Security firms that guard parks and works sites need a machine that walks the night round for them. It drives set routes outdoors, films with a raised camera that turns and tilts, and lets a guard watch from afar. We want a wheeled outdoor security patrol robot for paved paths and yards, in all weathers.

It shares paths with people. It must slow down before anything in its way, stop at a touch, and have stop buttons within reach on both sides. When dead, it must still be pushable. The battery must come out without lifting the body off. It carries the customer's two survey antennas (5/8-11 UNC thread) and charges from the sites' 48 V, 10 A chargers.

The maker is a small builder of special vehicles with its own metal shop. Hardened moulding tools are out of the question, and its edge-finishing drum takes pieces up to 300 mm long.

| Target | Value |
|---|---|
| Volume | 60 a year |
| Length, width | at most 1,350 and 800 mm |
| Height, camera in any position | at most 2.2 m |
| Mass | at most 225 kg |
| Camera height | at least 1.6 m |
| Camera movement | endless all round; 50° up and down; half a turn in 5 s |
| Patrol speed | 0.6 m/s |
| Running time, recharge | 10 h, at most 8 h |
| Slope, kerb | 10°, 55 mm |
| Turning round | on a path 1.6 m wide |
| Weather | IP54 |
| Level push on the bumper, anywhere | 1,500 N |
| Level push on the guards at nose and tail | 400 N |
| Level push on the middle of the camera head | 150 N |

# The design

**What the path and the kerb ask of a wheel**

At 225 kg each wheel carries 552 N. On uneven ground two diagonal wheels may carry it all, 1,104 N each. The kerb sets the tyre: at 430 mm diameter, a wheel that climbs 55 mm unaided needs a grip of 0.90; at 300 mm it would need 1.22. The other wheels push as well.

| Choice | Taken | Rejected |
|---|---|---|
| Steering | Skid: the robot turns on the spot and sweeps a 1.41 m circle | Steered front wheels: at 35° of lock the circle is 2.9 m |
| Motors | Lengthwise in the hull, on right-angle reducers | In line with the axles: motor, brake and encoder are 160 mm long, and two exceed the hull's 274 mm inside before any reducer |
| Body | Formed plastic over a steel frame | Steel covers would shut in the telephone and Wi-Fi aerial; injection moulding needs tools we can't have |
| Head drive | Worm, which holds still unpowered | Belt alone: needs a brake on each axis |
| Springing | None: tyres, and wire-rope isolators under the head | Sprung wheels: four more linkages beside the drives |

**Four wheels that scrub when they turn**

With 556 mm wheelbase and 624 mm track, a skid turn on dry ground takes 0.8 × 552 N × 556/836 × 0.215 m = 63 N m a wheel. The motor gives 0.796 N m × 100 × 0.86 = 68 N m rated and about 130 N m peak.

- On two diagonal wheels the turn takes 126 N m, which only the peak covers.
- The kerb takes 552 N × 0.144 m = 79 N m, also for moments only.
- The slope takes 2,207 N × sin 10° × 0.215 m / 4 = 21 N m, plus rolling drag. The 1 N m spring brake holds it through the reducer.
- 3,000 rpm / 100 gives 0.68 m/s.

The reducer should carry torque only, so each wheel has its own cartridge: a flanged housing with two 30 × 62 × 16 bearings, 67 mm apart. The worst case is 1,104 N upward and 883 N sideways at the tyre, and puts 4.7 kN on the outer bearing, against a static rating of about 11 kN. At the hub the 28 mm shaft sees 216 N m / 2,155 mm³ = 100 MPa in bending; keyway and shoulder raise that, and fatigue there is still to be worked out.

**A hull low down, a body that may grow**

A folded 3 mm steel hull, 280 mm wide, holds motors and drivers. The battery's rack lies across its top edges, and square tubes above carry electronics and mast. The ASA shell is about a metre long and grows some 3.3 mm more than the steel in the sun (1,053 mm × 78 × 10⁻⁶ × 40 K). It therefore floats: the guards' sleeves pass through 18 mm holes on 13 mm feet and stand on the frame, so no push on a guard reaches the plastic.

The bumper's worst hit is at its end, 227 mm outside an arm: 1,500 N × 0.227 m over about 1,780 mm³ is 190 MPa. The hole for the safety edge's lead, 40 mm inside the arm, sees 288 N m over about 1,430 mm³, or 200 MPa. That calls for S355 in the 40 × 20 × 3 rail. A guard's 22 × 2 tube sees 400 N × 172 mm / 577 mm³ = 119 MPa if one bar takes everything.

**An eye at 1.8 m**

The mast is 80 × 80 × 3 aluminium. A 150 N push gives 123 N m above its socket, or 5.5 MPa; the size serves the cable loops inside, which let mast and head be lifted before unplugging.

Pan and tilt each have the same drive: stepper, belt, worm and 50-tooth bronze wheel. Turning 7 kg at 0.13 m up to 40°/s in 0.2 s takes 0.4 N m, and we allow 1 N m for seals. The drive gives 0.22 × 50 × 0.34 = 3.7 N m. The worm's 4.1° lead angle locks it. A clutch slips at about 8 N m when the head is forced. The pan bearings see about 0.9 kN under the 150 N push, against a static rating near 2.6 kN. A slip ring passes power and data, so pan is endless.

**Stopping short of people**

Scanner, laser and sonars act 0.6 m ahead and hold the robot to 0.15 m/s. Reaction takes 0.12 s × 0.6 m/s = 72 mm; braking at 4.3 m/s² adds 39 mm. From there the pressure-sensitive edge stops it in an estimated 7.5 mm, within 12 mm of crush. A safety relay cuts motor torque and brake supply. A standby battery lifts the brakes while a button is held, so that a push on a dead robot has only gears and motors to turn.

**Ten hours from one pack**

230 W for 10 h is 2.3 kWh. A 48 V, 60 Ah pack holds 2.9 kWh, and 60 Ah / 10 A is 6 h of charging. It slides out through the tail on runners. Lifting its 34 kg would take two people, and it could drop as it leaves the runners, so each robot goes out with a bought hand-pumped lift table, 700 × 450 mm, and two straps, none of them in the model. With its castors braked, the table is strapped to the rear bumper's rail and pumped up to the pack's underside, 385 mm above the ground. The bumper keeps it 155 mm from the runners' ends; the pack is 660 mm long, so it leaves them with its middle 330 − 155 = 175 mm in over the table. The second strap then holds it there.

**How 60 a year are made**

| Pieces | Material | Process, and what it asks |
|---|---|---|
| Hull, end plates, wheel wells | S235 | laser, folding, welding; hull and wells are too long for the drum, so their open cut edges get a separate 0.3 mm edge break, which isn't drawn |
| Bumper rails; frame tubes | S355; S235 | sawn; frame drilled in a jig after welding |
| Bumper arms, side plates | S235 | laser from plate |
| Bearing housings | 6061-T6 | turned; bearing bore in one chucking |
| Wheel shafts, hubs, worms | C45 | turned |
| Pan spindle, tilt shaft | stainless 304 | turned |
| Head halves | A356 | investment cast; one casting serves both sides |
| Camera pods | 6063-T6 tube, 6061-T6 caps | extruded, milled |
| Shell; turret, cap | ASA | formed in a hollow tool with 1° draft; over wooden plugs |
| Doors, trays, hoods | 5052-H32 | laser; doors and hoods under 300 mm for the drum; driver tray and electronics deck need the hull's edge break |
| Gaskets | EPDM, foam | laser from sheet |

Bought are gearmotors, wheels, bearings, worm wheels, battery, camera, sensors, lamps, controls and the battery's lift table.

**Leads, building and service**

The wheel motors' leads stay in the hull. All the shell's power and signal leads end in one keyed plug, beside a few aerial leads. Antenna leads run down inside the stalks, the camera's down the mast.

Weld and coat the hull; fit reducers from inside and wheel cartridges from outside; add drivers, battery rack, electronics and mast socket; then wheels. Lower the fitted-out shell, slide in the battery, and add guards, turret, mast and head. Fuses are reached through a door in the turret's back, motors through the belly.

**Check against the brief**

| Target | Verdict |
|---|---|
| Length, width | met: 1,219 mm; 725 mm over the wheel caps, to be kept within 800 mm with the flank edges |
| Height | met: 1.93 m with the camera fully raised |
| Mass | 218 kg, estimated from the pieces; to be weighed with flank edges, lower edge and heater on |
| Camera height | met: 1.79 m level, 1.73 m tilted fully down |
| Camera movement | met: endless; ±60°; half a turn in 4.5 + 0.2 = 4.7 s |
| Speed | met: 0.68 m/s |
| Running time | to be tested: 12.5 h on paper, 10 h at 80% of capacity |
| Recharge | open: 6 h plus the final taper on paper, but the buyer must say whether the sites' chargers reach the pack's 58.4 V; below 0 °C it can't be charged, and needs a heater |
| Slope | met on torque |
| Kerb | to be tested for grip; lowest point 120 mm |
| Turning round | met in width: 1.41 m, or 2 × √(0.40² + 0.615²) = 1.47 m with the flank edges at full width. Torque stays open: 8% in hand at rated, and 126 of 130 N m on two wheels, rest on an assumed grip of 0.8; if tests show more, motors and reducers must grow |
| IP54 | to be tested; filtered fans keep the body under slight pressure |
| Pushes | rail (200 of 355 MPa), guard tubes (119 of 235), mast and pan bearings hold by calculation; the hull's end plates, the welds and the head's isolators are to be tested |
| Slowing, stop at a touch | to be tested at nose and tail, above all on wet ground; missed for things lower than 158 mm, which the bumpers' edges pass over, as the scanner does below 128 mm, so a lower sensing edge, clear of a 55 mm kerb, must guard the wheels; missed at the flanks, which sense no touch when it turns. Pressure-sensitive edges must run down both flanks, outside the wheels, and meet the bumpers' edges at the corners, within the 7 kg left in mass and the 37 mm left in width on each side. An edge as deep as the bumpers' takes 25 mm of that, so it must be checked that a carrier fits clear of the tyres; the turning speed at which they still stop it within their crush has to be worked out |
| Stop buttons | missed in height: one each side, but at 0.53 m, under ISO 13850's 0.6 m; they must move up to the shell's shoulders |
| Pushing when dead | to be tested: the brakes lift, but the push must turn the motors through 100:1 reducers, and its force has to be worked out |
| Battery removal | met: twelve screws and a plug, and the pack slides on to its lift table |
| Antennas, volume | antennas met: threaded stalks; volume needs no hardened moulds, but the shop's hours for 60 a year aren't worked out |
| Set routes, watching from afar | not shown: receivers and radios are in, the software isn't |

Trade-offs we accept:
- Drivers and reducers still need the shell lifted, and the turret comes off only after the mast and the rear antenna.
- Worm backlash of 0.08 mm at 25 mm radius is 0.18°, which shows at full zoom.
Still open: pods forced against a tilt stop load its pin directly, past the clutch, and the pin's strength has to be worked out.

The model that follows doesn't have the flank edges, the lower edge, the raised buttons or the heater yet, and they hold up its release.

design.py (build123d, millimetres) builds the pieces and their assembly, and ends with product, the parts list, where each made piece names the folder of its shop programs. Its other words: bodies: what moves as one, the first standing still; joins: how the copies of a body hold; joints: a tree, each at 0 in the pose drawn; couples: gears, screws, belts and cables; rolls: how it runs on the floor; cables: drawn only; order: each copy with the way it comes from, and how far; show: about six seconds of the product at work; along: threaded on before the wire is fixed; yearly: how many are made in a year; spec: the ratings, loads, sizes and flows of such a product; drives: what moves each axis. Part 1 of 6:

FILE: design.py
"""Outdoor security patrol robot: four skid-steered wheels, a formed body, and a pan-tilt camera head on a mast.

The nose points to -y, the robot's left is +x, and y = 0 lies midway between the axles.
"""

import math
from functools import cache

from build123d import *


SIDES = (1, -1)  # left, right
CLEAR = {3: 3.4, 4: 4.5, 5: 5.5, 6: 6.6, 8: 9, 10: 11}  # ISO 273 medium clearance holes
PITCH = {3: 0.5, 4: 0.7, 5: 0.8, 6: 1, 8: 1.25, 10: 1.5}
CLINCH_HOLE, SMALL_CLINCH_HOLE = 8.7, 5.4  # for M6 and M4 self-clinching nuts
RIVET_HOLE, RIVET_HEAD_T = {6: 9, 8: 11}, 1.5  # flat-head blind rivet nuts
EDGE_BREAK = 0.3  # on the open cut edges of hull and belly cover, which are too long to tumble
SQUEEZED, FOAM_SQUEEZED = 0.8, 0.7  # the share of its thickness that a rubber or a foam gasket keeps
FOAM_GRIP = 0.96  # a hole in foam is cut this much smaller than the spacer that it holds
LARGE_WASHER, THICK_WASHER = (6.4, 18, 1.6), (6.4, 17, 3)  # ISO 7093 and DIN 7349, M6


def grid(a, b):
    """The four corners of a rectangle 2a by 2b about the origin."""
    return [(i * a, j * b) for j in (-1, 1) for i in SIDES]


def polar(r, angles):
    return [(r * math.cos(math.radians(a)), r * math.sin(math.radians(a))) for a in angles]


def tan(degrees):
    return math.tan(math.radians(degrees))


def cos(degrees):
    return math.cos(math.radians(degrees))


def sin(degrees):
    return math.sin(math.radians(degrees))


# ---------------------------------------------------------------- running gear
WHEELBASE, TRACK = 556, 624
TYRE_D, TYRE_W = 430, 98  # 3.50-10
AXLE_Z = TYRE_D / 2
TREAD_BLOCKS = 30
RIM_SEAT, RIM_LIP, RIM_W, RIM_DISC, RIM_BOSS, SPOKES = 254, 278, 64, 14, 23, 8  # 10 x 2.50 rim
STUDS = polar(50, (45, 135, 225, 315))  # four M10 on PCD 100

# Wheel cartridge; z runs outward from the side plate's outer face.
PILOT_D, PILOT_L = 60, 3.5  # centres both housing and reducer
FLANGE_D, FLANGE_T, HOUSING_D, HOUSING_L = 124, 12, 80, 136
REDUCER_BOLTS = polar(52, (45, 135, 225, 315))
HOUSING_BOLTS = polar(52, (0, 180))
HOLDING_SCREWS, LEAD_IN = [(s * 22, s * 40) for s in SIDES], 0.4  # hold the reducer to the side plate while the cartridge is off
HOLDING_SINK = 11.6  # an ISO 10642 M5 head lies 0.2 under the face
ORING_D, ORING_CORD, ORING_GROOVE_W, ORING_GROOVE_H = 72, 2.5, 3.4, 1.9
WHEEL_BEARING = (30, 62, 16)  # 6206
WHEEL_SEAT, WHEEL_LAND, WHEEL_SHOULDER = WHEEL_BEARING[0] + 0.015, WHEEL_BEARING[0] - 0.05, 36  # m5 under the bearings only; each comes from its own end
INNER_BEARING_Z, OUTER_BEARING_Z = 40, 107
COLLAR_Z = OUTER_BEARING_Z + WHEEL_BEARING[2]
BORE_GROOVE = (65, COLLAR_Z, COLLAR_Z + 2.15)  # DIN 472 62 x 2
SHAFT_GROOVE = (28.6, INNER_BEARING_Z - 1.6, INNER_BEARING_Z)  # DIN 471 30 x 1.5
BREATHER_Z = 32
HUB_Z, HUB_FLANGE_T, HUB_L, HUB_BORE, HUB_BOSS = 141, 16, 41, 28, 58
SHAFT_FROM, SHAFT_TO, STUB_D = -58, 211, 22
THREAD_Z = HUB_Z + HUB_L - 5
STUB_KEY, STUB_KEY_Z = (6, 6, 32, 3.5), -32  # DIN 6885: width, height, length, depth in the shaft
HUB_KEY, HUB_KEY_Z = (8, 7, 25, 4), 161
BEVEL_Z, MOTOR_FACE, REDUCTION = -101, 100, 100  # the motor's axis and flange on the reducer
MOTOR_BOLTS = polar(35, (45, 135, 225, 315))  # 60 mm servo flange
MOTOR_L, BRAKE_L, ENCODER_L = 94, 38, 28

# Turned profiles are (diameter, z) or (diameter, z, chamfer).
HOUSING_OUTSIDE = [(PILOT_D - 0.02, -PILOT_L, 0.5), (PILOT_D - 0.02, 0), (FLANGE_D, 0, 0.5), (FLANGE_D, FLANGE_T, 1), (HOUSING_D, FLANGE_T, 2), (HOUSING_D, HOUSING_L, 2)]
HOUSING_INSIDE = [(50, -PILOT_L), (50, INNER_BEARING_Z), (WHEEL_BEARING[1], INNER_BEARING_Z), (WHEEL_BEARING[1], HOUSING_L, 1)]
SPACER_L = OUTER_BEARING_Z - INNER_BEARING_Z - WHEEL_BEARING[2]  # between the outer rings, as the shaft's shoulder is between the inner ones
SPACER_OUTSIDE, SPACER_INSIDE = [(61.8, 0, 0.5), (61.8, SPACER_L, 0.5)], [(55, 0), (55, SPACER_L)]
SEAL_SLEEVE_L = HUB_Z - COLLAR_Z
SEAL_SLEEVE_OUTSIDE, SEAL_SLEEVE_INSIDE = [(40, 0, 0.5), (40, SEAL_SLEEVE_L, 1)], [(WHEEL_BEARING[0], 0, 0.5), (WHEEL_BEARING[0], SEAL_SLEEVE_L)]
SHAFT_OUTSIDE = [(STUB_D - 0.02, SHAFT_FROM, 1), (STUB_D - 0.02, -2), (WHEEL_LAND, -2, 1), (WHEEL_LAND, SHAFT_GROOVE[1]), (WHEEL_SEAT, INNER_BEARING_Z), (WHEEL_SEAT, INNER_BEARING_Z + WHEEL_BEARING[2]),
                 (WHEEL_SHOULDER, INNER_BEARING_Z + WHEEL_BEARING[2], 0.5), (WHEEL_SHOULDER, OUTER_BEARING_Z), (WHEEL_SEAT, OUTER_BEARING_Z), (WHEEL_SEAT, COLLAR_Z), (WHEEL_LAND, COLLAR_Z + 1),
                 (WHEEL_LAND, HUB_Z - 1, 0.5), (HUB_BORE - 0.02, HUB_Z - 1), (HUB_BORE - 0.02, THREAD_Z, 1), (20, THREAD_Z), (20, SHAFT_TO, 1.8)]
SHAFT_RELIEF = (16.4, THREAD_Z, THREAD_Z + 5)
HUB_OUTSIDE = [(FLANGE_D, 0, 1), (FLANGE_D, HUB_FLANGE_T, 1), (HUB_BOSS - 0.1, HUB_FLANGE_T), (HUB_BOSS - 0.1, HUB_L, 2)]
HUB_INSIDE = [(HUB_BORE, 0, 1), (HUB_BORE, HUB_L, 1)]

# ---------------------------------------------------------------- shell, turret and cap
NOSE_Y, TAIL_Y, FLANK_X, WAIST_Z = -541, 512, 314, 470  # the walls at waist height
MIDDLE_Y, HALF_LENGTH = (NOSE_Y + TAIL_Y) / 2, (TAIL_Y - NOSE_Y) / 2
DRAFT = 1  # of the upright walls; the shell is drawn into a hollow tool, and shrinks away from it
DECK_Z, DECK_X, SHOULDER = 655, 256, 37
BONNET_Y, BONNET_SLOPE = -385, 19
SHELL_T, SHELL_R = 3.3, 15
NOSE_HEM, MIDDLE_HEM, TAIL_HEM = 362, 338, 330
ARCH_Z, ARCH_R, TRIM_W, TRIM_T = 225, 237, 40, 6
HATCH, HATCH_Y, HATCH_R = (250, 440), 235, 20  # under the turret
# Fittings: places on a wall are (across, above the waist).
LAMP_AT, LAMP_HOLE = [(s * 230, 34) for s in SIDES], 60.5
LASER_AT, LASER_HOLE = (0, 34), 30.5
SONAR_AT, SONAR_HOLE = [(x, -78) for x in (-265, 0, 265)], 18.5
REAR_SONAR_AT = SONAR_AT[::2]
CHARGE_AT, CHARGE_HOLE = (0, 140), 20.3
BUTTON_AT, BUTTON_HOLE = [(s * 70, CHARGE_AT[1]) for s in SIDES], 19.2  # brake release and reset, in the tail
VENT_AT, VENT_HOLE, VENT_NECK = [(s * 230, 35) for s in SIDES], 50.5, 18  # the air leaves here
DUCT_D, DUCT_L, DUCT_V, DUCT_OFF, DUCT_CLIPS = 50, 820, 87, 29, (-230, 230)  # led along the flanks from the nose
STOP_Y, STOP_V, STOP_HOLE = -458, 62, 22.3
SPEAKER_V, SPEAKER_HOLE, PROBE_HOLE = 27, 50.5, 20.3
BEACON_AT, BEACON_SCREWS, BEACON_HOLE = (-153, -196), polar(40, (90, 210, 330)), 14
ISOLATOR_AT, ISOLATOR_HOLE = (-155, -315), 22.3
STALK_AT, STALK_HOLE = [(230, y) for y in (-320, 433)], 16.5
WHIP_AT, WHIP_HOLE = (-232, 398), 16.5
BACKING, BACKING_EDGE = (60, 110, 3), 15  # spreads a knock on an aerial into the deck
SHELL_HOLE = 18  # round the guards' sleeves: room for the scatter of forming and welding
# No screw clamps the ASA: each seats on a metal spigot or sleeve that passes through it, and a rubber washer holds the wall
POST_SPIGOT, POST_HOLE, CAP_SPIGOT, COVER_HOLE, CAP_WASHER, SEAL_WASHER_T = 9, 11, 11, 11.5, (5.3, 20, 1), 2
DOOR_SLEEVE, DOOR_SLEEVE_HOLE = (4.3, 8, 7), 8.5
TURRET_FOOT, TURRET_TOP, TURRET_Z, TURRET_T = (208, -61, 485), (168, 20, 410), 786, 3.4  # half width, front, rear
CAP_FOOT, CAP_TOP, CAP_Z, CAP_T = (162, 27, 394), (145, 51, 360), 832, 3.3
COVER_R, GASKET_T = 8, 5
TURRET_GASKET_W, CAP_GASKET_W, RIM_MIDDLE = 16, 11, 2  # each lies under the middle of its rim, so far inside the cover's foot
CAP_SPACER_D, CAP_SPACER_BORE, CAP_SPACER_L, CAP_SPACER_FOOT = 18, 8, CAP_Z - CAP_T - TURRET_Z, 3.8  # it locates the cap on the turret
CAP_SPACER_TOP = CAP_Z - TURRET_Z + SQUEEZED * SEAL_WASHER_T
CAP_SPACER_OUTSIDE = [(CAP_SPIGOT, -CAP_SPACER_FOOT, 0.4), (CAP_SPIGOT, 0), (CAP_SPACER_D, 0, 0.3), (CAP_SPACER_D, CAP_SPACER_L, 0.3), (CAP_SPIGOT, CAP_SPACER_L), (CAP_SPIGOT, CAP_SPACER_TOP, 0.4)]
DOORWAY, DOORWAY_R, DOOR_V, DOOR_LAP, DOOR_T, DOOR_FRAME_T = (250, 84), 12, 74, 21, 2, 3  # to the fuses and plugs, in the turret's back
DOOR_GAP, BATTERY_DOOR_GAP = DOOR_SLEEVE[2] - TURRET_T, DOOR_SLEEVE[2] - SHELL_T
DOOR_SCREWS = [(x, s * 52.5) for x in (-130, 0, 130) for s in SIDES]
BATTERY_WAY, BATTERY_WAY_V, BATTERY_WAY_R = (230, 172), -4, 12  # the pack slides out through the tail, between the guard posts
BATTERY_DOOR, BATTERY_DOOR_V, BATTERY_DOOR_T, NUT_STRIP = (252, 236), -14, 3, (240, 20)
NUT_STRIPS_AT, STRIP_NUTS = [(0, BATTERY_DOOR_V + s * 107) for s in SIDES], [(x, 0) for x in (-100, 0, 100)]
BATTERY_DOOR_SCREWS = [(x, v) for _, v in NUT_STRIPS_AT for x, _ in STRIP_NUTS]
INNER_AERIAL, INNER_AERIAL_AT = (90, 22), (-46, 296)  # 4G and Wi-Fi, under the turret's top

STALK_D, STALK_BORE, STALK_L, STALK_FOOT_T, STALK_STUD, STALK_WIRE_Z, STALK_WIRE_HOLE = 22, 8, 268, 5, 20, 235, 7
STALK_OUTSIDE = [(16, -STALK_STUD, 1.2), (16, 0), (STALK_D, 0), (STALK_D, STALK_L), (15.875, STALK_L), (15.875, STALK_L + 18, 1.5)]  # M16 x 1.5 below, 5/8-11 UNC above
STALK_RELIEFS = [(13.6, -3, 0), (12.8, STALK_L, STALK_L + 4)]
STALK_FOOT_D = 38
STALK_FOOT_OUTSIDE, STALK_FOOT_INSIDE = [(STALK_FOOT_D, 0), (STALK_FOOT_D, STALK_FOOT_T, 2)], [(STALK_HOLE, 0), (STALK_HOLE, STALK_FOOT_T)]

# ---------------------------------------------------------------- hull and frame
HULL_T, HULL_R, HULL_X, KEEL_Z, GUNWALE_Z, GUNWALE_X = 3, 3, 140, 146, 362, 240
PROW, RAKE = 511, 28  # half length at the gunwale's underside, and the end plates' lean
HULL_SECTION = [(s * x, z) for s, run in ((-1, 1), (1, -1)) for x, z in
                [(GUNWALE_X, GUNWALE_Z - HULL_T / 2), (HULL_X - HULL_T / 2, GUNWALE_Z - HULL_T / 2), (HULL_X - HULL_T / 2, KEEL_Z + HULL_T / 2)][::run]]
PLATE_T, PLATE_W, PLATE_LOW, PLATE_HIGH = 8, 200, -63, 109  # side plates, about the axle
PLATE_LOW_SCREWS, PLATE_HIGH_SCREWS = [(s * 86, -43) for s in SIDES], [(s * 86, 83) for s in SIDES]
BREATHER_V = 122
BELLY_HATCH, BELLY_R, BELLY_LAP, BELLY_T, BELLY_GASKET_T, BELLY_GAP = (220, 380), 20, 23, 2, 3, 2  # the way to the motors and their brakes
BELLY_SCREWS, BELLY_SPACER_D = grid(122, 202) + grid(122, 68) + [(0, s * 202) for s in SIDES], 12
DRAIN_HOLE = 12  # in the belly cover
END_LEDGE = 44  # the end plates' top flange
SHUNT_SCREWS = [(-42 + x, -52 + v) for x, v in grid(46, 25)]  # places on an end plate are (across, up the slope from its top)
FAN_AT, FAN_SCREWS, FAN_SLOTS = [(s * 48, -68) for s in SIDES], grid(35.75, 35.75), (58, 5, 9, 7)  # slots: length, width, pitch, count
MAT, MAT_T, GRILLE, GRILLE_T = 80, 3, 92, 4.5  # the fans' filters, outside the tail plate
SCANNER_AT, SCANNER_D, SCANNER_DROP, SCANNER_FLANGE, SCANNER_H = (0, -365), 50, 26, (72, 10), 60  # it looks out under the keel and the bumper, 128 above the ground
SCANNER_SCREWS = grid(29, 29)
SCANNER_HOLES = [(SCANNER_AT[0] + x, SCANNER_AT[1] + y) for x, y in SCANNER_SCREWS]
EDGE_WIRE_AT, EDGE_WIRE_HOLE, GROMMET_HOLE = (70, -203), 12.3, 8
WELL_T, WELL_X, WELL_Z, WELL_LAP, WELL_EDGE, WELL_L, WELL_NOTCH = 2, 245, 464, 215, 308, 1026, 31
SONAR_WIRE_Y, SONAR_WIRE_D = 488, 4  # the corner sonars' leads rise through the side seal, whose foam stretches over their plugs
WELL_SECTION = [(WELL_LAP, GUNWALE_Z + WELL_T / 2), (WELL_X - WELL_T / 2, GUNWALE_Z + WELL_T / 2), (WELL_X - WELL_T / 2, WELL_Z - WELL_T / 2), (WELL_EDGE, WELL_Z - WELL_T / 2)]
SEAL_T, SEAL_W, SEAL_WIPE = 5, 30, 1.5  # foam strips between hull and shell
SEAL_X, CORNER_SEAL = 225, (470, 25)  # where the side seal begins; where the pad that covers a notch begins, and its height
SEAL_SEAT_T, SEAL_SEAT_LOW, SEAL_SEAT_HIGH, SEAL_TOP = 2, -114, -91, -6  # a U behind nose and tail, in heights above the waist
# The end seal is a hollow bulb, 22 high when free and 14 as fitted: the shell floats by 2 and grows by 2 in the sun, and leaves it squeezed by 4 at least
BULB_W, BULB_H, BULB_BITE, BULB_BEND, BULB_CORNER = 16, 14, 0.5, 16, (234.5, -99.5)
TUBE, TUBE_T = 30, 3
RAIL_X, RAIL_Z, RAIL_L = 170, 548, 1016
RAIL_SEAT = RAIL_Z + RIVET_HEAD_T
POST_Y, CROSS_Y = 120, 435
# After welding, the frame goes into one jig, where rails and rear cross member are drilled and the guard pads tapped; the guards are welded on pins of the same pitch.
GUARD_D, GUARD_T, GUARD_X, GUARD_H, GUARD_R, GUARD_V, GUARD_OUT = 22, 2, 323, 117, 40, 35, 29
UPRIGHT_X, SLEEVE_PITCH, SLEEVE_D, SLEEVE_SEAT, UPRIGHT_COPE = 140, 45, 14, 30, 4
# The sleeves stand on the pads, and the shell floats 2 each way round their feet, on foam
PAD, PAD_GAP, GUARD_SEAL_T, SLEEVE_FOOT, SLEEVE_FLOAT, GUARD_POST_L = (30, 75, 12), 4, 6, 13, 2, 190
SLEEVE_FROM = -SHELL_T - PAD_GAP
SLEEVE_OUTSIDE = [(SLEEVE_FOOT, SLEEVE_FROM, 0.5), (SLEEVE_FOOT, SLEEVE_FLOAT), (GUARD_D, SLEEVE_FLOAT, 0.5), (GUARD_D, GUARD_OUT - GUARD_D / 2, 0.5),
                  (SLEEVE_D - 0.1, GUARD_OUT - GUARD_D / 2), (SLEEVE_D - 0.1, GUARD_OUT + GUARD_D / 2, 0.5)]
SLEEVE_BORE, SLEEVE_POCKET = 7.5, 11.5  # each screw has 0.75 to spare every way
SLEEVE_INSIDE = [(SLEEVE_BORE, SLEEVE_FROM), (SLEEVE_BORE, SLEEVE_SEAT), (SLEEVE_POCKET, SLEEVE_SEAT), (SLEEVE_POCKET, GUARD_OUT + GUARD_D / 2)]
ARM_X, ARM_T, ARM_W, ARM_TOP, ARM_HEEL, ARM_SCREWS = 110, 15, 24, -82, -165, (-93, -150)
DOUBLER = (30, 90, 5)  # behind each arm, inside the end plate
ROD_D, ROD_HOLE, ROD_L, ROD_Y, ROD_Z = 18, 18.2, 250, 476, 257
BAR_L, BAR_H, BAR_W, BAR_T, BAR_Z, EDGE_W = 690, 40, 20, 3, 178, 25
BAR_Y = (545, 584)  # from the body's middle to the back of the front and of the rear bumper rail

TRAY_T, TRAY_Z, TRAY_TOP, TRAY_L = 3, 275, 314, 790
TRAY_GAP, TRAY_SHIM = 1.5, (24, 32)  # shims of 0.5 to 2.5 take up what folding and welding leave of the gap
TRAY_X = HULL_X - HULL_T - TRAY_GAP
LEDGE, LEDGE_Y = (20, 40, 8), 150  # the tray rests on four of them
TRAY_SECTION = [(s * (TRAY_X - TRAY_T / 2), z) for s, run in ((-1, 1), (1, -1)) for z in (TRAY_TOP, TRAY_Z - TRAY_T / 2)[::run]]
TRAY_PORTS, TRAY_PORT, TRAY_PORT_R = grid(104, 218), (38, 30), 8
# The pack slides on two runners until its pins are in the stop and its ear is at the rear cross member
RACK_BAR, RACK_BAR_L, RACK_BARS_Y, RACK_BOLT_X, RACK_HOLE, RACK_THREAD = 20, 420, (-248, 450), 198, 9, 11
RACK_BOLTS = [(s * RACK_BOLT_X, y) for y in RACK_BARS_Y for s in SIDES]
RACK_Z, RACK_Y, RACK_SPAN = GUNWALE_Z + RACK_BAR, sum(RACK_BARS_Y) / 2, RACK_BARS_Y[1] - RACK_BARS_Y[0]
ANGLE, ANGLE_T, RUNNER_X, RUNNER_SCREW, RACK_STOP_L, RACK_STOP_SCREW = 30, 3, 114, 16, 150, 18  # the screws lie so far from an angle's corner
RACK_STOP_X, PIN_X, PIN_Z, PIN_D = 30, 55, 20, 10
BATTERY, EAR, EAR_X, EAR_HOLE = (220, 660, 125), (180, 4, 56), 70, 10
BATTERY_Y, BATTERY_Z, EAR_Z = MIDDLE_Y + CROSS_Y + TUBE / 2 + RIVET_HEAD_T, RACK_Z + ANGLE_T, RAIL_Z - TUBE / 2  # its rear face, its underside, and the ear's screws
BATTERY_PLUG, BATTERY_PLUG_AT, BATTERY_LEADS = (60, 26, 44), (-60, 68), {"data": -13, "plus": 0, "minus": 13}
DECK_T, DECK_SIZE, DECK_Y, MOUNT_H = 5, (370, 405), -192.5, 15  # electronics deck
DECK_MOUNTS = [(x, DECK_Y + y) for x, y in grid(RAIL_X, 180)]
DECK_TOP = RAIL_SEAT + MOUNT_H + DECK_T
DECK_PORTS, DECK_PORT, DECK_PORT_R = [(0, -272), (0, -146)], (270, 26), 10
PEDESTAL_T, PEDESTAL_SIZE, PEDESTAL_Y = 8, (370, 400), 225
PEDESTAL_TOP = RAIL_SEAT + PEDESTAL_T
PEDESTAL_BOLTS = [(s * RAIL_X, y) for y in (45, 212, 380) for s in SIDES]
SHELL_POSTS = [(s * 148, y) for y in (80, 345) for s in SIDES]
TURRET_POSTS = [(s * 110, y) for y in (80, 340) for s in SIDES]
POST_AF, SHELL_POST_AF, POST_STUD, POST_THREAD = 14, 17, 15, 14
SHELL_POST_L, TURRET_POST_L = DECK_Z - SHELL_T - PEDESTAL_TOP, TURRET_Z - CAP_SPACER_FOOT - PEDESTAL_TOP
POST_SPIGOT_L = SHELL_T + SQUEEZED * SEAL_WASHER_T
POST_RELIEF = (4.6, -2, 0)
BEARER, BEARER_T, BEARER_L, BEARERS_Y = 20, 2, 364, (-55, -175, -280)  # they carry the front deck and the turret's front seal
BEARER_POSTS = [(s * RAIL_X, y) for y in BEARERS_Y for s in SIDES]
BEARER_Z = DECK_Z - SHELL_T - BEARER
BEARER_POST_L, BEARER_ACCESS, POST_NOTCH = BEARER_Z - RAIL_SEAT, 11, 24

# Bought units: (width, depth, height) of the case and its places; each has a foot with M4 holes
FOOT_T, FOOT_W = 3, 11
UNITS = {
    "Servo driver": ((130, 100, 42), [(-48, -320), (-48, 320)], "tray"),
    "Standby battery": ((44, 120, 62), [(86, -325)], "tray"),
    "Computer": ((190, 110, 55), [(0, -55)], "deck"),
    "Ethernet switch": ((80, 56, 26), [(92, -212)], "deck"),
    "Converter 24 V": ((70, 74, 32), [(104, -348)], "deck"),
    "Converter 12 V": ((70, 74, 32), [(6, -348)], "deck"),
    "Safety relay": ((90, 74, 30), [(-104, -348)], "deck"),
    "Router": ((80, 84, 30), [(-56, 256)], "pedestal"),
    "RTK receiver": ((80, 84, 30), [(56, 256)], "pedestal"),
    "Inertial unit": ((40, 40, 22), [(142, 256)], "pedestal"),
    "Pan driver": ((40, 70, 26), [(-128, 150)], "pedestal"),
    "Contactor": ((44, 70, 62), [(132, 150)], "pedestal"),
    "Shell socket": ((170, 32, 14), [(0, 318)], "pedestal"),
    "Main fuse": ((40, 60, 30), [(-42, 388)], "pedestal"),
    "Fuse block": ((70, 60, 30), [(40, 388)], "pedestal"),
}
# Units that are wired from below close an opening in the pedestal: (width, depth, and how far aft of the unit's middle)
WIRED_BELOW = {"Pan driver": (20, 56, 0), "Contactor": (38, 62, 0), "Shell socket": (166, 28, 0), "Main fuse": (20, 36, -4), "Fuse block": (64, 36, -4)}
SHELL_PLUG, SHELL_PLUG_SCREWS = (170, 32, 40), [(s * 50, 0) for s in SIDES]
SHELF_Z = {"tray": TRAY_Z, "deck": DECK_TOP, "pedestal": PEDESTAL_TOP}
BOARD_T, AUX_BOARD, AUX_AT, AUX_HOLES, AUX_RISE = 1.6, (124, 84), (-46, -210), grid(57, 37), 10
# The boards' plugs: (x, y, ways); no two on the head board are alike, so that no lead fits another's place
AUX_PLUGS = {"24 V": (44, -32, 2), "left lamp": (32, -32, 2), "laser": (18, -32, 4), "right lamp": (4, -32, 2), "battery": (-10, -32, 4), "drivers": (-26, -32, 4), "front sonars": (-42, -32, 4),
             "computer": (42, 32, 4), "rear sonars": (26, 32, 4), "left fan": (12, 32, 2), "right fan": (0, 32, 2), "probe": (-16, 32, 4), "beacon": (-40, 32, 2)}
HEAD_PLUGS = {"slip ring": (-24, -43, 8), "camera": (0, -43, 4), "illuminator": (14, -43, 2), "tilt motor": (30, -43, 5), "tilt sensor": (37, 0, 3)}


def foot_holes(unit):
    w, d, _ = UNITS[unit][0]
    return grid(w / 2 + FOOT_W / 2, d / 2 - 8)


def unit_screws(shelf):
    return [(x + u, y + v) for unit, (_, places, on) in UNITS.items() if on == shelf for x, y in places for u, v in foot_holes(unit)]


# ---------------------------------------------------------------- mast
MAST, MAST_T, MAST_R, MAST_Y, MAST_FROM, MAST_TOP = 80, 3, 4, 117, 585, 1582
MAST_HOLE = MAST + 6  # room for the scatter of forming and welding
MAST_GASKET, MAST_GASKET_T, MAST_GRIP = 110, 3, 0.5
MAST_BOLTS_Z, MAST_SEAT_Z = (860, 940), MAST_FROM - 5  # the mast stands on two screws' heads, and is drawn to the socket's bare front
SOCKET, SOCKET_T, SOCKET_TOP = 73, 10, 970
# The mast's cable is plugged on top of the socket, and under the head
LID, LID_T, LID_SCREWS, LID_THREAD = 72, 2, [(s * (SOCKET - SOCKET_T) / 2, 0) for s in SIDES], 10
RECEPTACLE, MAST_PLUG = (32, 22, 38, 28, 18), 42  # thread and its length, flange, nose and its height; the plug's top
PAN_SOCKET, PAN_PLUG, PAN_SOCKET_HOLE = (12, 19, 16, 4), (15, 13, 29), 12.3  # thread and its length, flange and its height; the plug's diameter and ends, below the base plate's top
MAST_FOOT, MAST_FOOT_T, MAST_FOOT_BOLTS, WIRE_HOLE = 160, 10, grid(62, 62), 40
RADIO, RADIO_Z, RADIO_SCREWS, RADIO_WIRE = (64, 214, 42), 1263, (-50, 50), (-80, 12)
RADIO_SEAM, RADIO_COVER_SCREW = 9, (-70, 4.5)
COLLAR, COLLAR_R, MAST_PLATE_T, BASE_PLATE_T, ISOLATOR_H = 165, 6, 5, 8, 36
ISOLATORS, ISOLATOR_ANGLES = 96, (45, 135, 225, 315)
BOOT_D, BOOT_ROOT, BOOT_LIP, BOOT_FOLDS, BOOT_H = 148, 132, 1.5, 3, ISOLATOR_H + 0.5  # 48 high when free: it presses with 18 N, and follows the head up and down
BASE_PLATE_Z = MAST_TOP + MAST_PLATE_T + ISOLATOR_H
BASE_Z = BASE_PLATE_Z + BASE_PLATE_T

# ---------------------------------------------------------------- head
HEAD_TURN = 175
TILT_Z, TILT_RANGE = 1793, (-60, 60)
HEAD_BEARING, WORM_BEARING = (25, 37, 7), (6, 19, 6)  # 6805 and 626
HEAD_SEAT, WORM_JOURNAL, PIN_FIT = HEAD_BEARING[1] - 0.02, WORM_BEARING[0] + 0.006, 0.02  # press fits
DOWEL_TIGHT, DOWEL_FREE, DOWEL_DEEP = 2.98, 3.02, 7  # reamed for 3 mm dowels
HEAD_JOURNAL = HEAD_BEARING[0] - 0.01  # h6: rings and worm wheels slide on
BASE_H, CEILING, BASE_STEP, BASE_BOSS = 53, 48, 60, 76  # from the base plate
BASE_ROOM, BEARING_SUNK = 147, 3.5
LOW_BEARING_Z, TOP_BEARING_Z = CEILING + BEARING_SUNK, BASE_BOSS - HEAD_BEARING[2]
BASE_OUTSIDE = [(COLLAR, 0), (154, BASE_H, 0.8), (138, BASE_H), (138, BASE_STEP, 0.8), (50, BASE_STEP), (50, BASE_BOSS, 0.8)]
BASE_INSIDE = [(BASE_ROOM, 0, 0.5), (BASE_ROOM, CEILING), (HEAD_SEAT, CEILING, 0.5), (HEAD_SEAT, LOW_BEARING_Z + HEAD_BEARING[2]),
               (34, LOW_BEARING_Z + HEAD_BEARING[2]), (34, TOP_BEARING_Z), (HEAD_SEAT, TOP_BEARING_Z), (HEAD_SEAT, BASE_BOSS, 0.5)]
BASE_SCREWS = polar(77.5, (0, 90, 180, 270))
SLIP_RING_D, SLIP_RING_L, SLIP_RING_FLANGE, SLIP_RING_SCREWS, SLIP_RING_THREAD = 15.6, 55, (29, 2), polar(11.5, (60, 180, 300)), 7  # it hangs in the spindle
SLIP_RING_HOLE, PAN_WIRE_AT = 17, (-45, 0)  # in the base plate
SPINDLE_FLANGE_Z, SPINDLE_FLANGE_T, SPINDLE_BORE, SPINDLE_FROM, SPINDLE_TOP = 78, 5, 16, 4, 88
SPINDLE_SCREWS = grid(14, 33)
SPINDLE_SPACER_L = TOP_BEARING_Z - LOW_BEARING_Z - HEAD_BEARING[2]
SPINDLE_SPACER_OUTSIDE, SPINDLE_SPACER_INSIDE = [(28.5, 0), (28.5, SPINDLE_SPACER_L)], [(25.1, 0), (25.1, SPINDLE_SPACER_L)]  # between the inner rings

# Worm drive, the same for pan and tilt: x along the worm, y toward it, z up from the bracket's seat
WHEEL_TEETH, MODULE, WORM_PITCH_D, BACKLASH = 50, 1, 14, 0.08  # the wheel is throated, and bears on the hardened worm along lines
WORM_LEAD, WORM_L, WORM_START, WORM_TURN = 3.15, 22, 94, 180  # the groove lies a quarter of a lead up at this angle from the flat, which faces away from the seat
WHEEL_PITCH_R = WHEEL_TEETH * WORM_LEAD / (2 * math.pi)
WORM_Y, WORM_Z, BELT_SPAN = 32.08, 25.5, 80
STEPPER_Y = WORM_Y - BELT_SPAN
TEETH_W, WHEEL_NECK, WHEEL_HUB, WHEEL_TIP = 10, 31, 36, 52.6
WHEEL_L = WORM_Z + TEETH_W / 2 + BEARING_SUNK
TEETH_Z, NECK_L = WHEEL_L - TEETH_W, 8
HEAD_KEY, HEAD_KEY_AT, FORK_Z, FORK_FOOT = (4, 4, 16, 2.5), 14, 12, 2.6
VANE_D, VANE_T, VANE_FLAT, VANE_ANGLE = 47, 1.5, 18.2, -57  # the flat's edge is home: the fork sees light on one side of it, and none on the other
VANE_Z = FORK_Z + BEARING_SUNK - VANE_T / 2
VANE_GROOVE = (WHEEL_HUB, VANE_Z + VANE_T)
# A pin in the tilt hub meets a post in the bracket just beyond each end of the range
STOP_PIN, STOP_POST, STOP_PIN_Z, STOP_PIN_FROM, STOP_R, OVERTRAVEL = 4, 6, 7.5, 13, 22.5, 3
STOP_POSTS = polar(STOP_R, [end + s * (OVERTRAVEL + math.degrees(math.asin((STOP_PIN + STOP_POST) / 2 / STOP_R))) for end, s in zip(TILT_RANGE, (-1, 1))])
# Each wheel is a ring between hub and plate: under the disc spring's 1550 N it slips at 8 N m, before its teeth yield; the vane stays true to the shaft
CLUTCH_FLANGE, CLUTCH_SEAT, CLUTCH_FLATS, CLUTCH_L, CLUTCH_D, CLUTCH_T, CLUTCH_PLAY = (44, TEETH_Z - 2), 32, 29, WHEEL_L + 2.5, 50, 3, 0.2
CLUTCH_SPRING, CLUTCH_SPRING_H = (25.4, 50, 1.25), 1.65  # a nut on each shaft sets it to this height, from 2.85 free
CLUTCH_STACK = WHEEL_L + CLUTCH_T + CLUTCH_SPRING_H
HUB_FROM_NECK = [(WHEEL_NECK, NECK_L), (WHEEL_HUB, NECK_L, 0.3), (WHEEL_HUB, VANE_Z), (VANE_D, VANE_Z), (VANE_D, VANE_Z + VANE_T),
                 (CLUTCH_FLANGE[0], VANE_Z + VANE_T), (CLUTCH_FLANGE[0], TEETH_Z), (CLUTCH_SEAT - 0.03, TEETH_Z), (CLUTCH_SEAT - 0.03, CLUTCH_L, 0.5)]
TILT_CLIP_T, TILT_GROOVE = 1.2, (23.9, 1.3)  # DIN 471 25 x 1.2, between the tilt hub and its bearing
BRACKET_T, CHEEK_X, CHEEK_T, FAR_CHEEK_T, CHEEK_W, CHEEK_H, MOTOR_CHEEK_W, MOTOR_CHEEK_H = 4, 20, 6, 8, 24, 43, 40, 45
BRACKET_X, BRACKET_LOW, BRACKET_ARM, BRACKET_HOLE = (-45, 35), -22, 8, 34
BRACKET_PILOT, BRACKET_PILOT_L = HEAD_SEAT - 0.06, BEARING_SUNK - 0.3  # in the mouth of the bearing's seat: it sets the centre distance
BRACKET_SCREWS, FORK_SCREW = grid(29, 14), (-40, 0)
COVER_T, COVER_BORE, COVER_SCREW, PULLEY_X = 2, 17, 13.5, 28
WORM_SHIM = (13, WORM_BEARING[1], 0.5)  # between cover and outer ring; its thickness is picked to leave the worm 0.02 to 0.05 of end play
NEAR_BEARING_X = CHEEK_X - WORM_SHIM[2]
STEPPER_SCREWS, STEPPER_PILOT, TENSION = grid(15.5, 15.5), 24, 1.5  # NEMA 17
SLOTS_Y = STEPPER_Y - TENSION / 3  # the slots end before the motor can reach the wheel
WORM_FLAT = (2, PULLEY_X, PULLEY_X + 16)
WORM_OUTSIDE = [(WORM_JOURNAL, -CHEEK_X - CHEEK_T, 0.4), (WORM_JOURNAL, -CHEEK_X), (9, -CHEEK_X, 0.3), (9, -WORM_L / 2), (WORM_PITCH_D + 2 * MODULE, -WORM_L / 2),
                (WORM_PITCH_D + 2 * MODULE, WORM_L / 2), (9, WORM_L / 2), (9, NEAR_BEARING_X, 0.3), (WORM_JOURNAL, NEAR_BEARING_X), (WORM_JOURNAL, PULLEY_X - 1.5), (4.98, PULLEY_X - 0.5), (4.98, PULLEY_X + 16, 0.4)]
SPINDLE_NUT_Z = LOW_BEARING_Z - CLUTCH_STACK
SPINDLE_OUTSIDE = [(HEAD_JOURNAL, SPINDLE_FROM, 1), (HEAD_JOURNAL, BASE_BOSS), (28.5, BASE_BOSS), (28.5, SPINDLE_FLANGE_Z), (84, SPINDLE_FLANGE_Z, 0.5),
                   (84, SPINDLE_FLANGE_Z + SPINDLE_FLANGE_T, 0.5), (30, SPINDLE_FLANGE_Z + SPINDLE_FLANGE_T), (30, SPINDLE_TOP, 0.5)]
SPINDLE_INSIDE = [(SPINDLE_BORE, SPINDLE_FROM, 0.5), (SPINDLE_BORE, SPINDLE_TOP, 0.5)]
SPINDLE_RELIEF = (22.8, LOW_BEARING_Z - CLUTCH_L, LOW_BEARING_Z - CLUTCH_L + 3)

# Housing and pods: x along the tilt axis, the windows toward -y, the origin where the axes cross.
BARREL_R, NECK_R, HOUSING_X, CASTING_T, BARREL_EDGE, HEAD_GASKET_T = 75, 74.5, 78, 4, 5, 1.5
SEAM = SQUEEZED * HEAD_GASKET_T / 2
NECK_Z = BASE_Z + BASE_H + 1 - TILT_Z
SHELF_LOW, SHELF_HIGH, SHELF_HOLE = BASE_Z + SPINDLE_FLANGE_Z + SPINDLE_FLANGE_T - TILT_Z, -71.5, 30.6
SEAT_X, BOSS_D, PAD_D, CASTING_R, BOSS_BLEND = 57.5, 52, 12, 2, 1.5
TILT_BEARING_X = SEAT_X + BEARING_SUNK
TILT_SEAL, TILT_SEAL_X, SHAFT_HOLE = (25, 35, 7), 75.5, 26
SEAM_SCREWS, SEAM_BOSS, SEAM_SEAT, SEAM_POCKET = [(59, 27), (68, -60)], 14, 13, 8
SEAM_SHIM_D = 8  # the halves close on four shims, which set the tilt bearings' end play
SEAM_DOWELS = [(s * 45, (SHELF_LOW + SHELF_HIGH) / 2) for s in SIDES]  # they keep the two bearing seats in line
HEAD_BOARD, HEAD_BOARD_HOLE, HEAD_BOARD_RISE = (90, 104), 34, 6
POD_R, POD_W, POD_T, POD_L, POD_GAP, POD_GASKET_T = 54, 98, 4, 142, 3, 1
POD_SEAT = HOUSING_X + POD_GAP
POD_X = POD_SEAT + POD_W / 2
POD_SHAFT_WALL, POD_PILOT, POD_ACCESS = 7, 3, 25  # the wall that seats on the shaft's end, and the driver's way through the other
SHAFT_SCREWS, SHAFT_THREAD, SHAFT_DOWEL = polar(9.25, (45, 135, 225, 315)), 7, polar(9.25, (0,))
DOWEL_SLOT = (0.4, 3.05)  # between centres, and wide; it runs radially, so that the pilot centres the pod and the dowel only sets its angle
TILT_END, TILT_COLLAR, TILT_BORE, TILT_WIRE_X = POD_SEAT + POD_PILOT, 28, 12, -12
TILT_NUT, TILT_WASHER, NUT_OVERHANG, TILT_THREAD_L = (30, 45, 7), (25, 35, 2), 1.5, 8  # the nut passes over the collar, and runs on beyond its thread to load the spring
TILT_NUT_X = TILT_BEARING_X - CLUTCH_STACK - TILT_WASHER[2]
TILT_THREAD = (TILT_NUT_X - NUT_OVERHANG - TILT_THREAD_L, TILT_NUT_X - NUT_OVERHANG)
TILT_OUTSIDE = [(HEAD_JOURNAL, -TILT_END, 0.6), (HEAD_JOURNAL, -TILT_BEARING_X), (TILT_COLLAR, -TILT_BEARING_X, 0.3), (TILT_COLLAR, TILT_THREAD[0]), (TILT_NUT[0], TILT_THREAD[0] + 1),
                (TILT_NUT[0], TILT_THREAD[1], 1), (HEAD_JOURNAL, TILT_THREAD[1]), (HEAD_JOURNAL, TILT_END, 0.6)]
TILT_CLIP_GROOVE = (TILT_GROOVE[0], TILT_BEARING_X - TILT_GROOVE[1], TILT_BEARING_X)
FRONT_CAP_T, REAR_CAP_T, SPIGOT_L, SPIGOT_D = 12, 8, 6, 81.4
WINDOW_D, WINDOW_T, WINDOW_SEAT, APERTURE = 78, 3, 78.6, 70
LENS_D, LENS_RING, LENS_RING_T = 68, (67, 76), 4  # a rubber ring in the front cap carries the nose of camera or illuminator
LENS_COLLAR, LENS_GAP = (40, 50, 8), 6  # squeezed between camera and window, it keeps the LEDs' light from the lens
PORTS, PORT_D, PORT_BLEND, PORT_THREAD, PORT_SEAT = polar(46, (90, 210, 330)), 10, 1.5, 14, 4  # the tube's screw ports, and the caps' grip
POD_TRAY_T, POD_TRAY_W, POD_TRAY_Z, POD_TRAY_L, POD_TRAY_SCREWS, CAMERA_SCREWS = 3, 50, -28, 112, [(s * 13, -10) for s in SIDES], (-30, 20)
CAP_SEAT = POD_L / 2 + SQUEEZED * POD_GASKET_T
POD_BACK, POD_TRAY_R = CAP_SEAT - SPIGOT_L, 4
POD_TRAY_SECTION = [(POD_BACK - POD_TRAY_L, POD_TRAY_Z - POD_TRAY_T / 2), (POD_BACK - POD_TRAY_T / 2, POD_TRAY_Z - POD_TRAY_T / 2), (POD_BACK - POD_TRAY_T / 2, 0)]
HOOD_T, HOOD_R, HOOD_RISE, HOOD_WRAP, HOOD_LOW, HOOD_FRONT, HOOD_REAR, HOOD_SLANT = 1.5, 54, 4.5, 142, -38, -128, 78, 30
HOOD_SCREWS = [(s * 45, -10) for s in SIDES]


# ================================================================ modelling helpers
def broken(profile):
    """A turned profile with its chamfers drawn out as (diameter, z); its two ends run out into the end faces."""
    ends = [(profile[0][0] - 20, profile[0][1]), *profile, (profile[-1][0] - 20, profile[-1][1])]
    points = []
    for before, here, after in zip(ends, ends[1:], ends[2:]):
        for other in (before, after) if len(here) > 2 else (here,):
            dr, dz = (other[0] - here[0]) / 2, other[1] - here[1]
            share = here[2] / math.hypot(dr, dz) if len(here) > 2 else 0
            points.append((here[0] + 2 * dr * share, here[1] + dz * share))
    return points


def broken_bore(profile):
    """The same for a bore, whose ends open outward."""
    return [(-d, z) for d, z in broken([(-d, *rest) for d, *rest in profile])]


def half_section(outside, inside=None):
    """The sketch that a turned piece is revolved from."""
    outer = broken(outside)
    inner = broken_bore(inside) if inside else [(0, outer[0][1]), (0, outer[-1][1])]
    with BuildSketch(Plane.XZ) as section:
        with BuildLine():
            Polyline(*[(d / 2, z) for d, z in outer + inner[::-1]], close=True)
        make_face()
    return section.sketch


def folded(points, thickness, radius, plane):
    """The section of a bent sheet, from the corners of its middle line and the inside radius."""
    with BuildSketch(plane) as section:
        with BuildLine():
            FilletPolyline(*points, radius=radius + thickness / 2)
            offset(amount=thickness / 2, side=Side.BOTH, kind=Kind.INTERSECTION)
        make_face()
        for end, inner in ((points[0], points[1]), (points[-1], points[-2])):
            way = Vector(end) - Vector(inner)
            with Locations(Location(end, math.degrees(math.atan2(way.Y, way.X)))):
                Rectangle(thickness, 2 * thickness, align=(Align.MIN, Align.CENTER), mode=Mode.SUBTRACT)
    return section.sketch


def bore(plane, points, d, depth):
    """Round holes that go in from a plane, against its normal."""
    with BuildSketch(plane) as holes:
        with Locations(*points):
            Circle(d / 2)
    extrude(holes.sketch, amount=-depth, mode=Mode.SUBTRACT)


def blind_thread(plane, points, d, depth):
    """Blind tapped holes: the thread, then three pitches of tap drill and its point."""
    drill = (d - PITCH[d]) / 2
    end = depth + 3 * PITCH[d]
    with BuildPart() as hole:
        revolve(half_section([(0.01, -end - drill * tan(20)), (2 * drill, -end), (2 * drill, -depth), (d, -depth), (d, 0)]), Axis.Z)
    for point in points:
        add(plane.location * Pos(*point) * hole.part, mode=Mode.SUBTRACT)


def groove(d, z0, z1, to):
    """A ring groove between diameters d and to."""
    revolve(half_section([(max(d, to), z0), (max(d, to), z1)], [(min(d, to), z0), (min(d, to), z1)]), Axis.Z, mode=Mode.SUBTRACT)


def keyseat(shaft_d, key, z):
    """A closed DIN 6885 keyway on the +x side of a shaft along z."""
    width, _, length, depth = key
    with BuildSketch(Plane.YZ.offset(shaft_d / 2 - depth)) as slot:
        with Locations((0, z)):
            SlotOverall(length, width, rotation=90)
    extrude(slot.sketch, amount=2 * depth, mode=Mode.SUBTRACT)


def keyway_top(bore_d, key):
    return bore_d / 2 - key[3] + key[1] + 0.3


def keyway(bore_d, key, z0, z1):
    """A through keyway on the +x side of a bore along z."""
    with BuildSketch(Plane.XY.offset(z0)) as slot:
        Rectangle(keyway_top(bore_d, key), key[0], align=(Align.MIN, Align.CENTER))
    extrude(slot.sketch, amount=z1 - z0, mode=Mode.SUBTRACT)


def box_section(w, h, wall, r):
    with BuildSketch() as section:
        RectangleRounded(w, h, r)
        RectangleRounded(w - 2 * wall, h - 2 * wall, r - wall, mode=Mode.SUBTRACT) if r > wall else Rectangle(w - 2 * wall, h - 2 * wall, mode=Mode.SUBTRACT)
    return section.sketch


def wall(turn, distance, y=0):
    """The frame of a drafted wall of the shell: z is its outward normal, y runs up it from the waist."""
    return Pos(0, y, WAIST_Z) * Rot(0, 0, turn) * Pos(0, -distance, 0) * Rot(90 - DRAFT, 0, 0)


NOSE, TAIL = wall(0, HALF_LENGTH, MIDDLE_Y), wall(180, HALF_LENGTH, MIDDLE_Y)
FLANK = {s: wall(90 * s, FLANK_X) for s in SIDES}  # across the left flank is +y, across the right one -y
DECK = Pos(0, 0, DECK_Z)
SLEEVES = [(x, GUARD_V + v) for x, v in grid(UPRIGHT_X, SLEEVE_PITCH / 2)]
END_FACE = Pos(0, -PROW, GUNWALE_Z - HULL_T) * Rot(90 + RAKE, 0, 0)  # an end plate's outer face, from the body's middle

DOOR_LEAN = math.degrees(math.atan2(TURRET_FOOT[2] - TURRET_TOP[2], TURRET_Z - DECK_Z - FOAM_SQUEEZED * GASKET_T))
DOOR = Pos(0, TURRET_FOOT[2], DECK_Z + FOAM_SQUEEZED * GASKET_T) * Rot(0, 0, 180) * Rot(90 - DOOR_LEAN, 0, 0) * Pos(0, DOOR_V)


# ================================================================ body
def shell_form(inset, low):
    """The solid within the shell's outer surface, or within one that lies so far inside it."""
    faces = [Plane(NOSE), Plane(TAIL), Plane(DECK), Plane(Pos(0, BONNET_Y, DECK_Z) * Rot(BONNET_SLOPE, 0, 0))]
    for s in SIDES:
        faces += [Plane(FLANK[s]), Plane(Pos(s * DECK_X, 0, DECK_Z) * Rot(0, s * (90 - SHOULDER), 0))]
    with BuildPart() as form:
        with Locations((0, 0, low)):
            Box(4 * FLANK_X, 4 * HALF_LENGTH, DECK_Z, align=(Align.CENTER, Align.CENTER, Align.MIN))
        for face in faces:
            split(bisect_by=face.offset(-inset), keep=Keep.BOTTOM)
        fillet([e for e in form.edges() if e.center().Z > low + 1], SHELL_R - inset)
    return form.part


def shell_holes():
    """For each wall its frame and its round holes, as (places, diameter)."""
    beacon = [(BEACON_AT[0] + x, BEACON_AT[1] + y) for x, y in BEACON_SCREWS]
    return {
        "nose": (NOSE, [(LAMP_AT, LAMP_HOLE), ([LASER_AT], LASER_HOLE), (SONAR_AT, SONAR_HOLE), (SLEEVES, SHELL_HOLE)]),
        "tail": (TAIL, [([CHARGE_AT], CHARGE_HOLE), (BUTTON_AT, BUTTON_HOLE), (VENT_AT, VENT_HOLE), (REAR_SONAR_AT, SONAR_HOLE), (SLEEVES, SHELL_HOLE), (BATTERY_DOOR_SCREWS, DOOR_SLEEVE_HOLE)]),
        "left flank": (FLANK[1], [([(STOP_Y, STOP_V)], STOP_HOLE), ([(0, SPEAKER_V)], SPEAKER_HOLE)]),
        "right flank": (FLANK[-1], [([(-STOP_Y, STOP_V)], STOP_HOLE), ([(0, SPEAKER_V)], PROBE_HOLE)]),
        "deck": (DECK, [([BEACON_AT], BEACON_HOLE), ([ISOLATOR_AT], ISOLATOR_HOLE), (STALK_AT, STALK_HOLE), ([WHIP_AT], WHIP_HOLE), (beacon, CLEAR[4]), (SHELL_POSTS, POST_HOLE)]),
    }


def square(frame):
    """The axis that lies nearest to a wall's normal."""
    return tuple(round(v) for v in Plane(frame).z_dir)


def arch_cutout():
    """What is trimmed off the skirt, seen from the left: (y, z)."""
    with BuildSketch() as cutout:
        with Locations(*[(s * WHEELBASE / 2, ARCH_Z) for s in SIDES]):
            Circle(ARCH_R)
        for y0, y1, hem in ((NOSE_Y - 30, -WHEELBASE / 2, NOSE_HEM), (-WHEELBASE / 2, WHEELBASE / 2, MIDDLE_HEM)):
            with Locations((y0, hem)):
                Rectangle(y1 - y0, hem, align=(Align.MIN, Align.MAX))
    return cutout.sketch


@cache
def make_shell():
    with BuildPart() as shell:
        add(shell_form(0, TAIL_HEM))
        add(shell_form(SHELL_T, TAIL_HEM - 10), mode=Mode.SUBTRACT)
        extrude(Plane.YZ * arch_cutout(), amount=2 * FLANK_X, both=True, mode=Mode.SUBTRACT)
        for frame, holes in shell_holes().values():
            for places, d in holes:
                for place in places:
                    bore(Plane((frame * Pos(*place, -SHELL_T / 2)).position, z_dir=square(frame)).offset(SHELL_T), [(0, 0)], d, 2 * SHELL_T)
        with BuildSketch(Plane(DECK)):
            with Locations((0, HATCH_Y)):
                RectangleRounded(*HATCH, HATCH_R)
        extrude(amount=-2 * SHELL_T, mode=Mode.SUBTRACT)
        with BuildSketch(Plane((TAIL * Pos(0, BATTERY_WAY_V, -SHELL_T / 2)).position, x_dir=(1, 0, 0), z_dir=square(TAIL))):
            RectangleRounded(*BATTERY_WAY, BATTERY_WAY_R)
        extrude(amount=2 * SHELL_T, both=True, mode=Mode.SUBTRACT)
    return shell.part


def battery_door_piece(hole, thickness, ring):
    """In the tail's frame."""
    with BuildPart() as piece:
        with BuildSketch():
            with Locations((0, BATTERY_DOOR_V)):
                RectangleRounded(*BATTERY_DOOR, BATTERY_WAY_R)
            if ring:
                with Locations((0, BATTERY_WAY_V)):
                    RectangleRounded(*BATTERY_WAY, BATTERY_WAY_R, mode=Mode.SUBTRACT)
        extrude(amount=thickness)
        bore(Plane.XY.offset(thickness), BATTERY_DOOR_SCREWS, hole, thickness)
    return piece.part


@cache
def make_battery_door():
    return battery_door_piece(CLEAR[4], BATTERY_DOOR_T, ring=False)


@cache
def make_battery_door_gasket():
    return battery_door_piece(round(FOAM_GRIP * DOOR_SLEEVE[1], 1), GASKET_T, ring=True)


@cache
def make_nut_strip():
    """Glued inside the tail, above and below the battery's way."""
    with BuildPart() as strip:
        with BuildSketch():
            RectangleRounded(*NUT_STRIP, 3)
        extrude(amount=DOOR_FRAME_T)
        bore(Plane.XY.offset(DOOR_FRAME_T), STRIP_NUTS, SMALL_CLINCH_HOLE, DOOR_FRAME_T)
    return strip.part


def arch_trim(front_hem, rear_hem, reach):
    """A flat EPDM band about an arch's centre; -x is toward the nose."""
    with BuildPart() as trim:
        with BuildSketch():
            Circle(ARCH_R + TRIM_W)
            Circle(ARCH_R, mode=Mode.SUBTRACT)
            top, far = 2 * ARCH_R, -2 * ARCH_R
            Polygon((far, front_hem - ARCH_Z), (0, front_hem - ARCH_Z), (0, rear_hem - ARCH_Z + 1), (0, rear_hem - ARCH_Z), (reach, rear_hem - ARCH_Z), (reach, top), (far, top), align=None, mode=Mode.INTERSECT)
        extrude(amount=TRIM_T)
    return trim.part


@cache
def make_front_arch_trim():
    return arch_trim(NOSE_HEM, MIDDLE_HEM, 2 * ARCH_R)


@cache
def make_rear_arch_trim():
    return arch_trim(MIDDLE_HEM, TAIL_HEM, TAIL_Y - WHEELBASE / 2)


def cover_form(foot, top, z0, z1, inset=0, below=0):
    """The solid within a sloped four-sided cover, or within its wall."""
    faces = [Plane.XY.offset(z1), Plane((0, foot[1], z0), z_dir=(0, z0 - z1, top[1] - foot[1])), Plane((0, foot[2], z0), z_dir=(0, z1 - z0, foot[2] - top[2]))]
    faces += [Plane((s * foot[0], 0, z0), z_dir=(s * (z1 - z0), 0, foot[0] - top[0])) for s in SIDES]
    with BuildPart() as form:
        with Locations((0, 0, z0 - below)):
            Box(4 * FLANK_X, 4 * HALF_LENGTH, DECK_Z, align=(Align.CENTER, Align.CENTER, Align.MIN))
        for face in faces:
            split(bisect_by=face.offset(-inset), keep=Keep.BOTTOM)
        fillet([e for e in form.edges() if e.center().Z > z0 + 1], COVER_R - inset)
    return form.part


TURRET = (TURRET_FOOT, TURRET_TOP, DECK_Z + FOAM_SQUEEZED * GASKET_T, TURRET_Z)
CAP = (CAP_FOOT, CAP_TOP, TURRET_Z + FOAM_SQUEEZED * GASKET_T, CAP_Z)


def mast_opening():
    with BuildSketch() as opening:
        with Locations((0, MAST_Y)):
            RectangleRounded(MAST_HOLE, MAST_HOLE, MAST_R + 0.5)
    return opening.sketch


def cover(sizes, thickness):
    with BuildPart() as skin:
        add(cover_form(*sizes))
        add(cover_form(*sizes, thickness, 5), mode=Mode.SUBTRACT)
        extrude(Plane.XY.offset(sizes[3]) * mast_opening(), amount=-2 * thickness, mode=Mode.SUBTRACT)
        bore(Plane.XY.offset(sizes[3]), TURRET_POSTS, COVER_HOLE, 2 * thickness)
    return skin.part


@cache
def make_turret():
    with BuildPart() as turret:
        add(cover(TURRET, TURRET_T))
        with BuildSketch(Plane(DOOR)):
            RectangleRounded(*DOORWAY, DOORWAY_R)
        extrude(amount=-TURRET_T - 1, mode=Mode.SUBTRACT)
        bore(Plane(DOOR), DOOR_SCREWS, DOOR_SLEEVE_HOLE, TURRET_T + 1)
    return turret.part
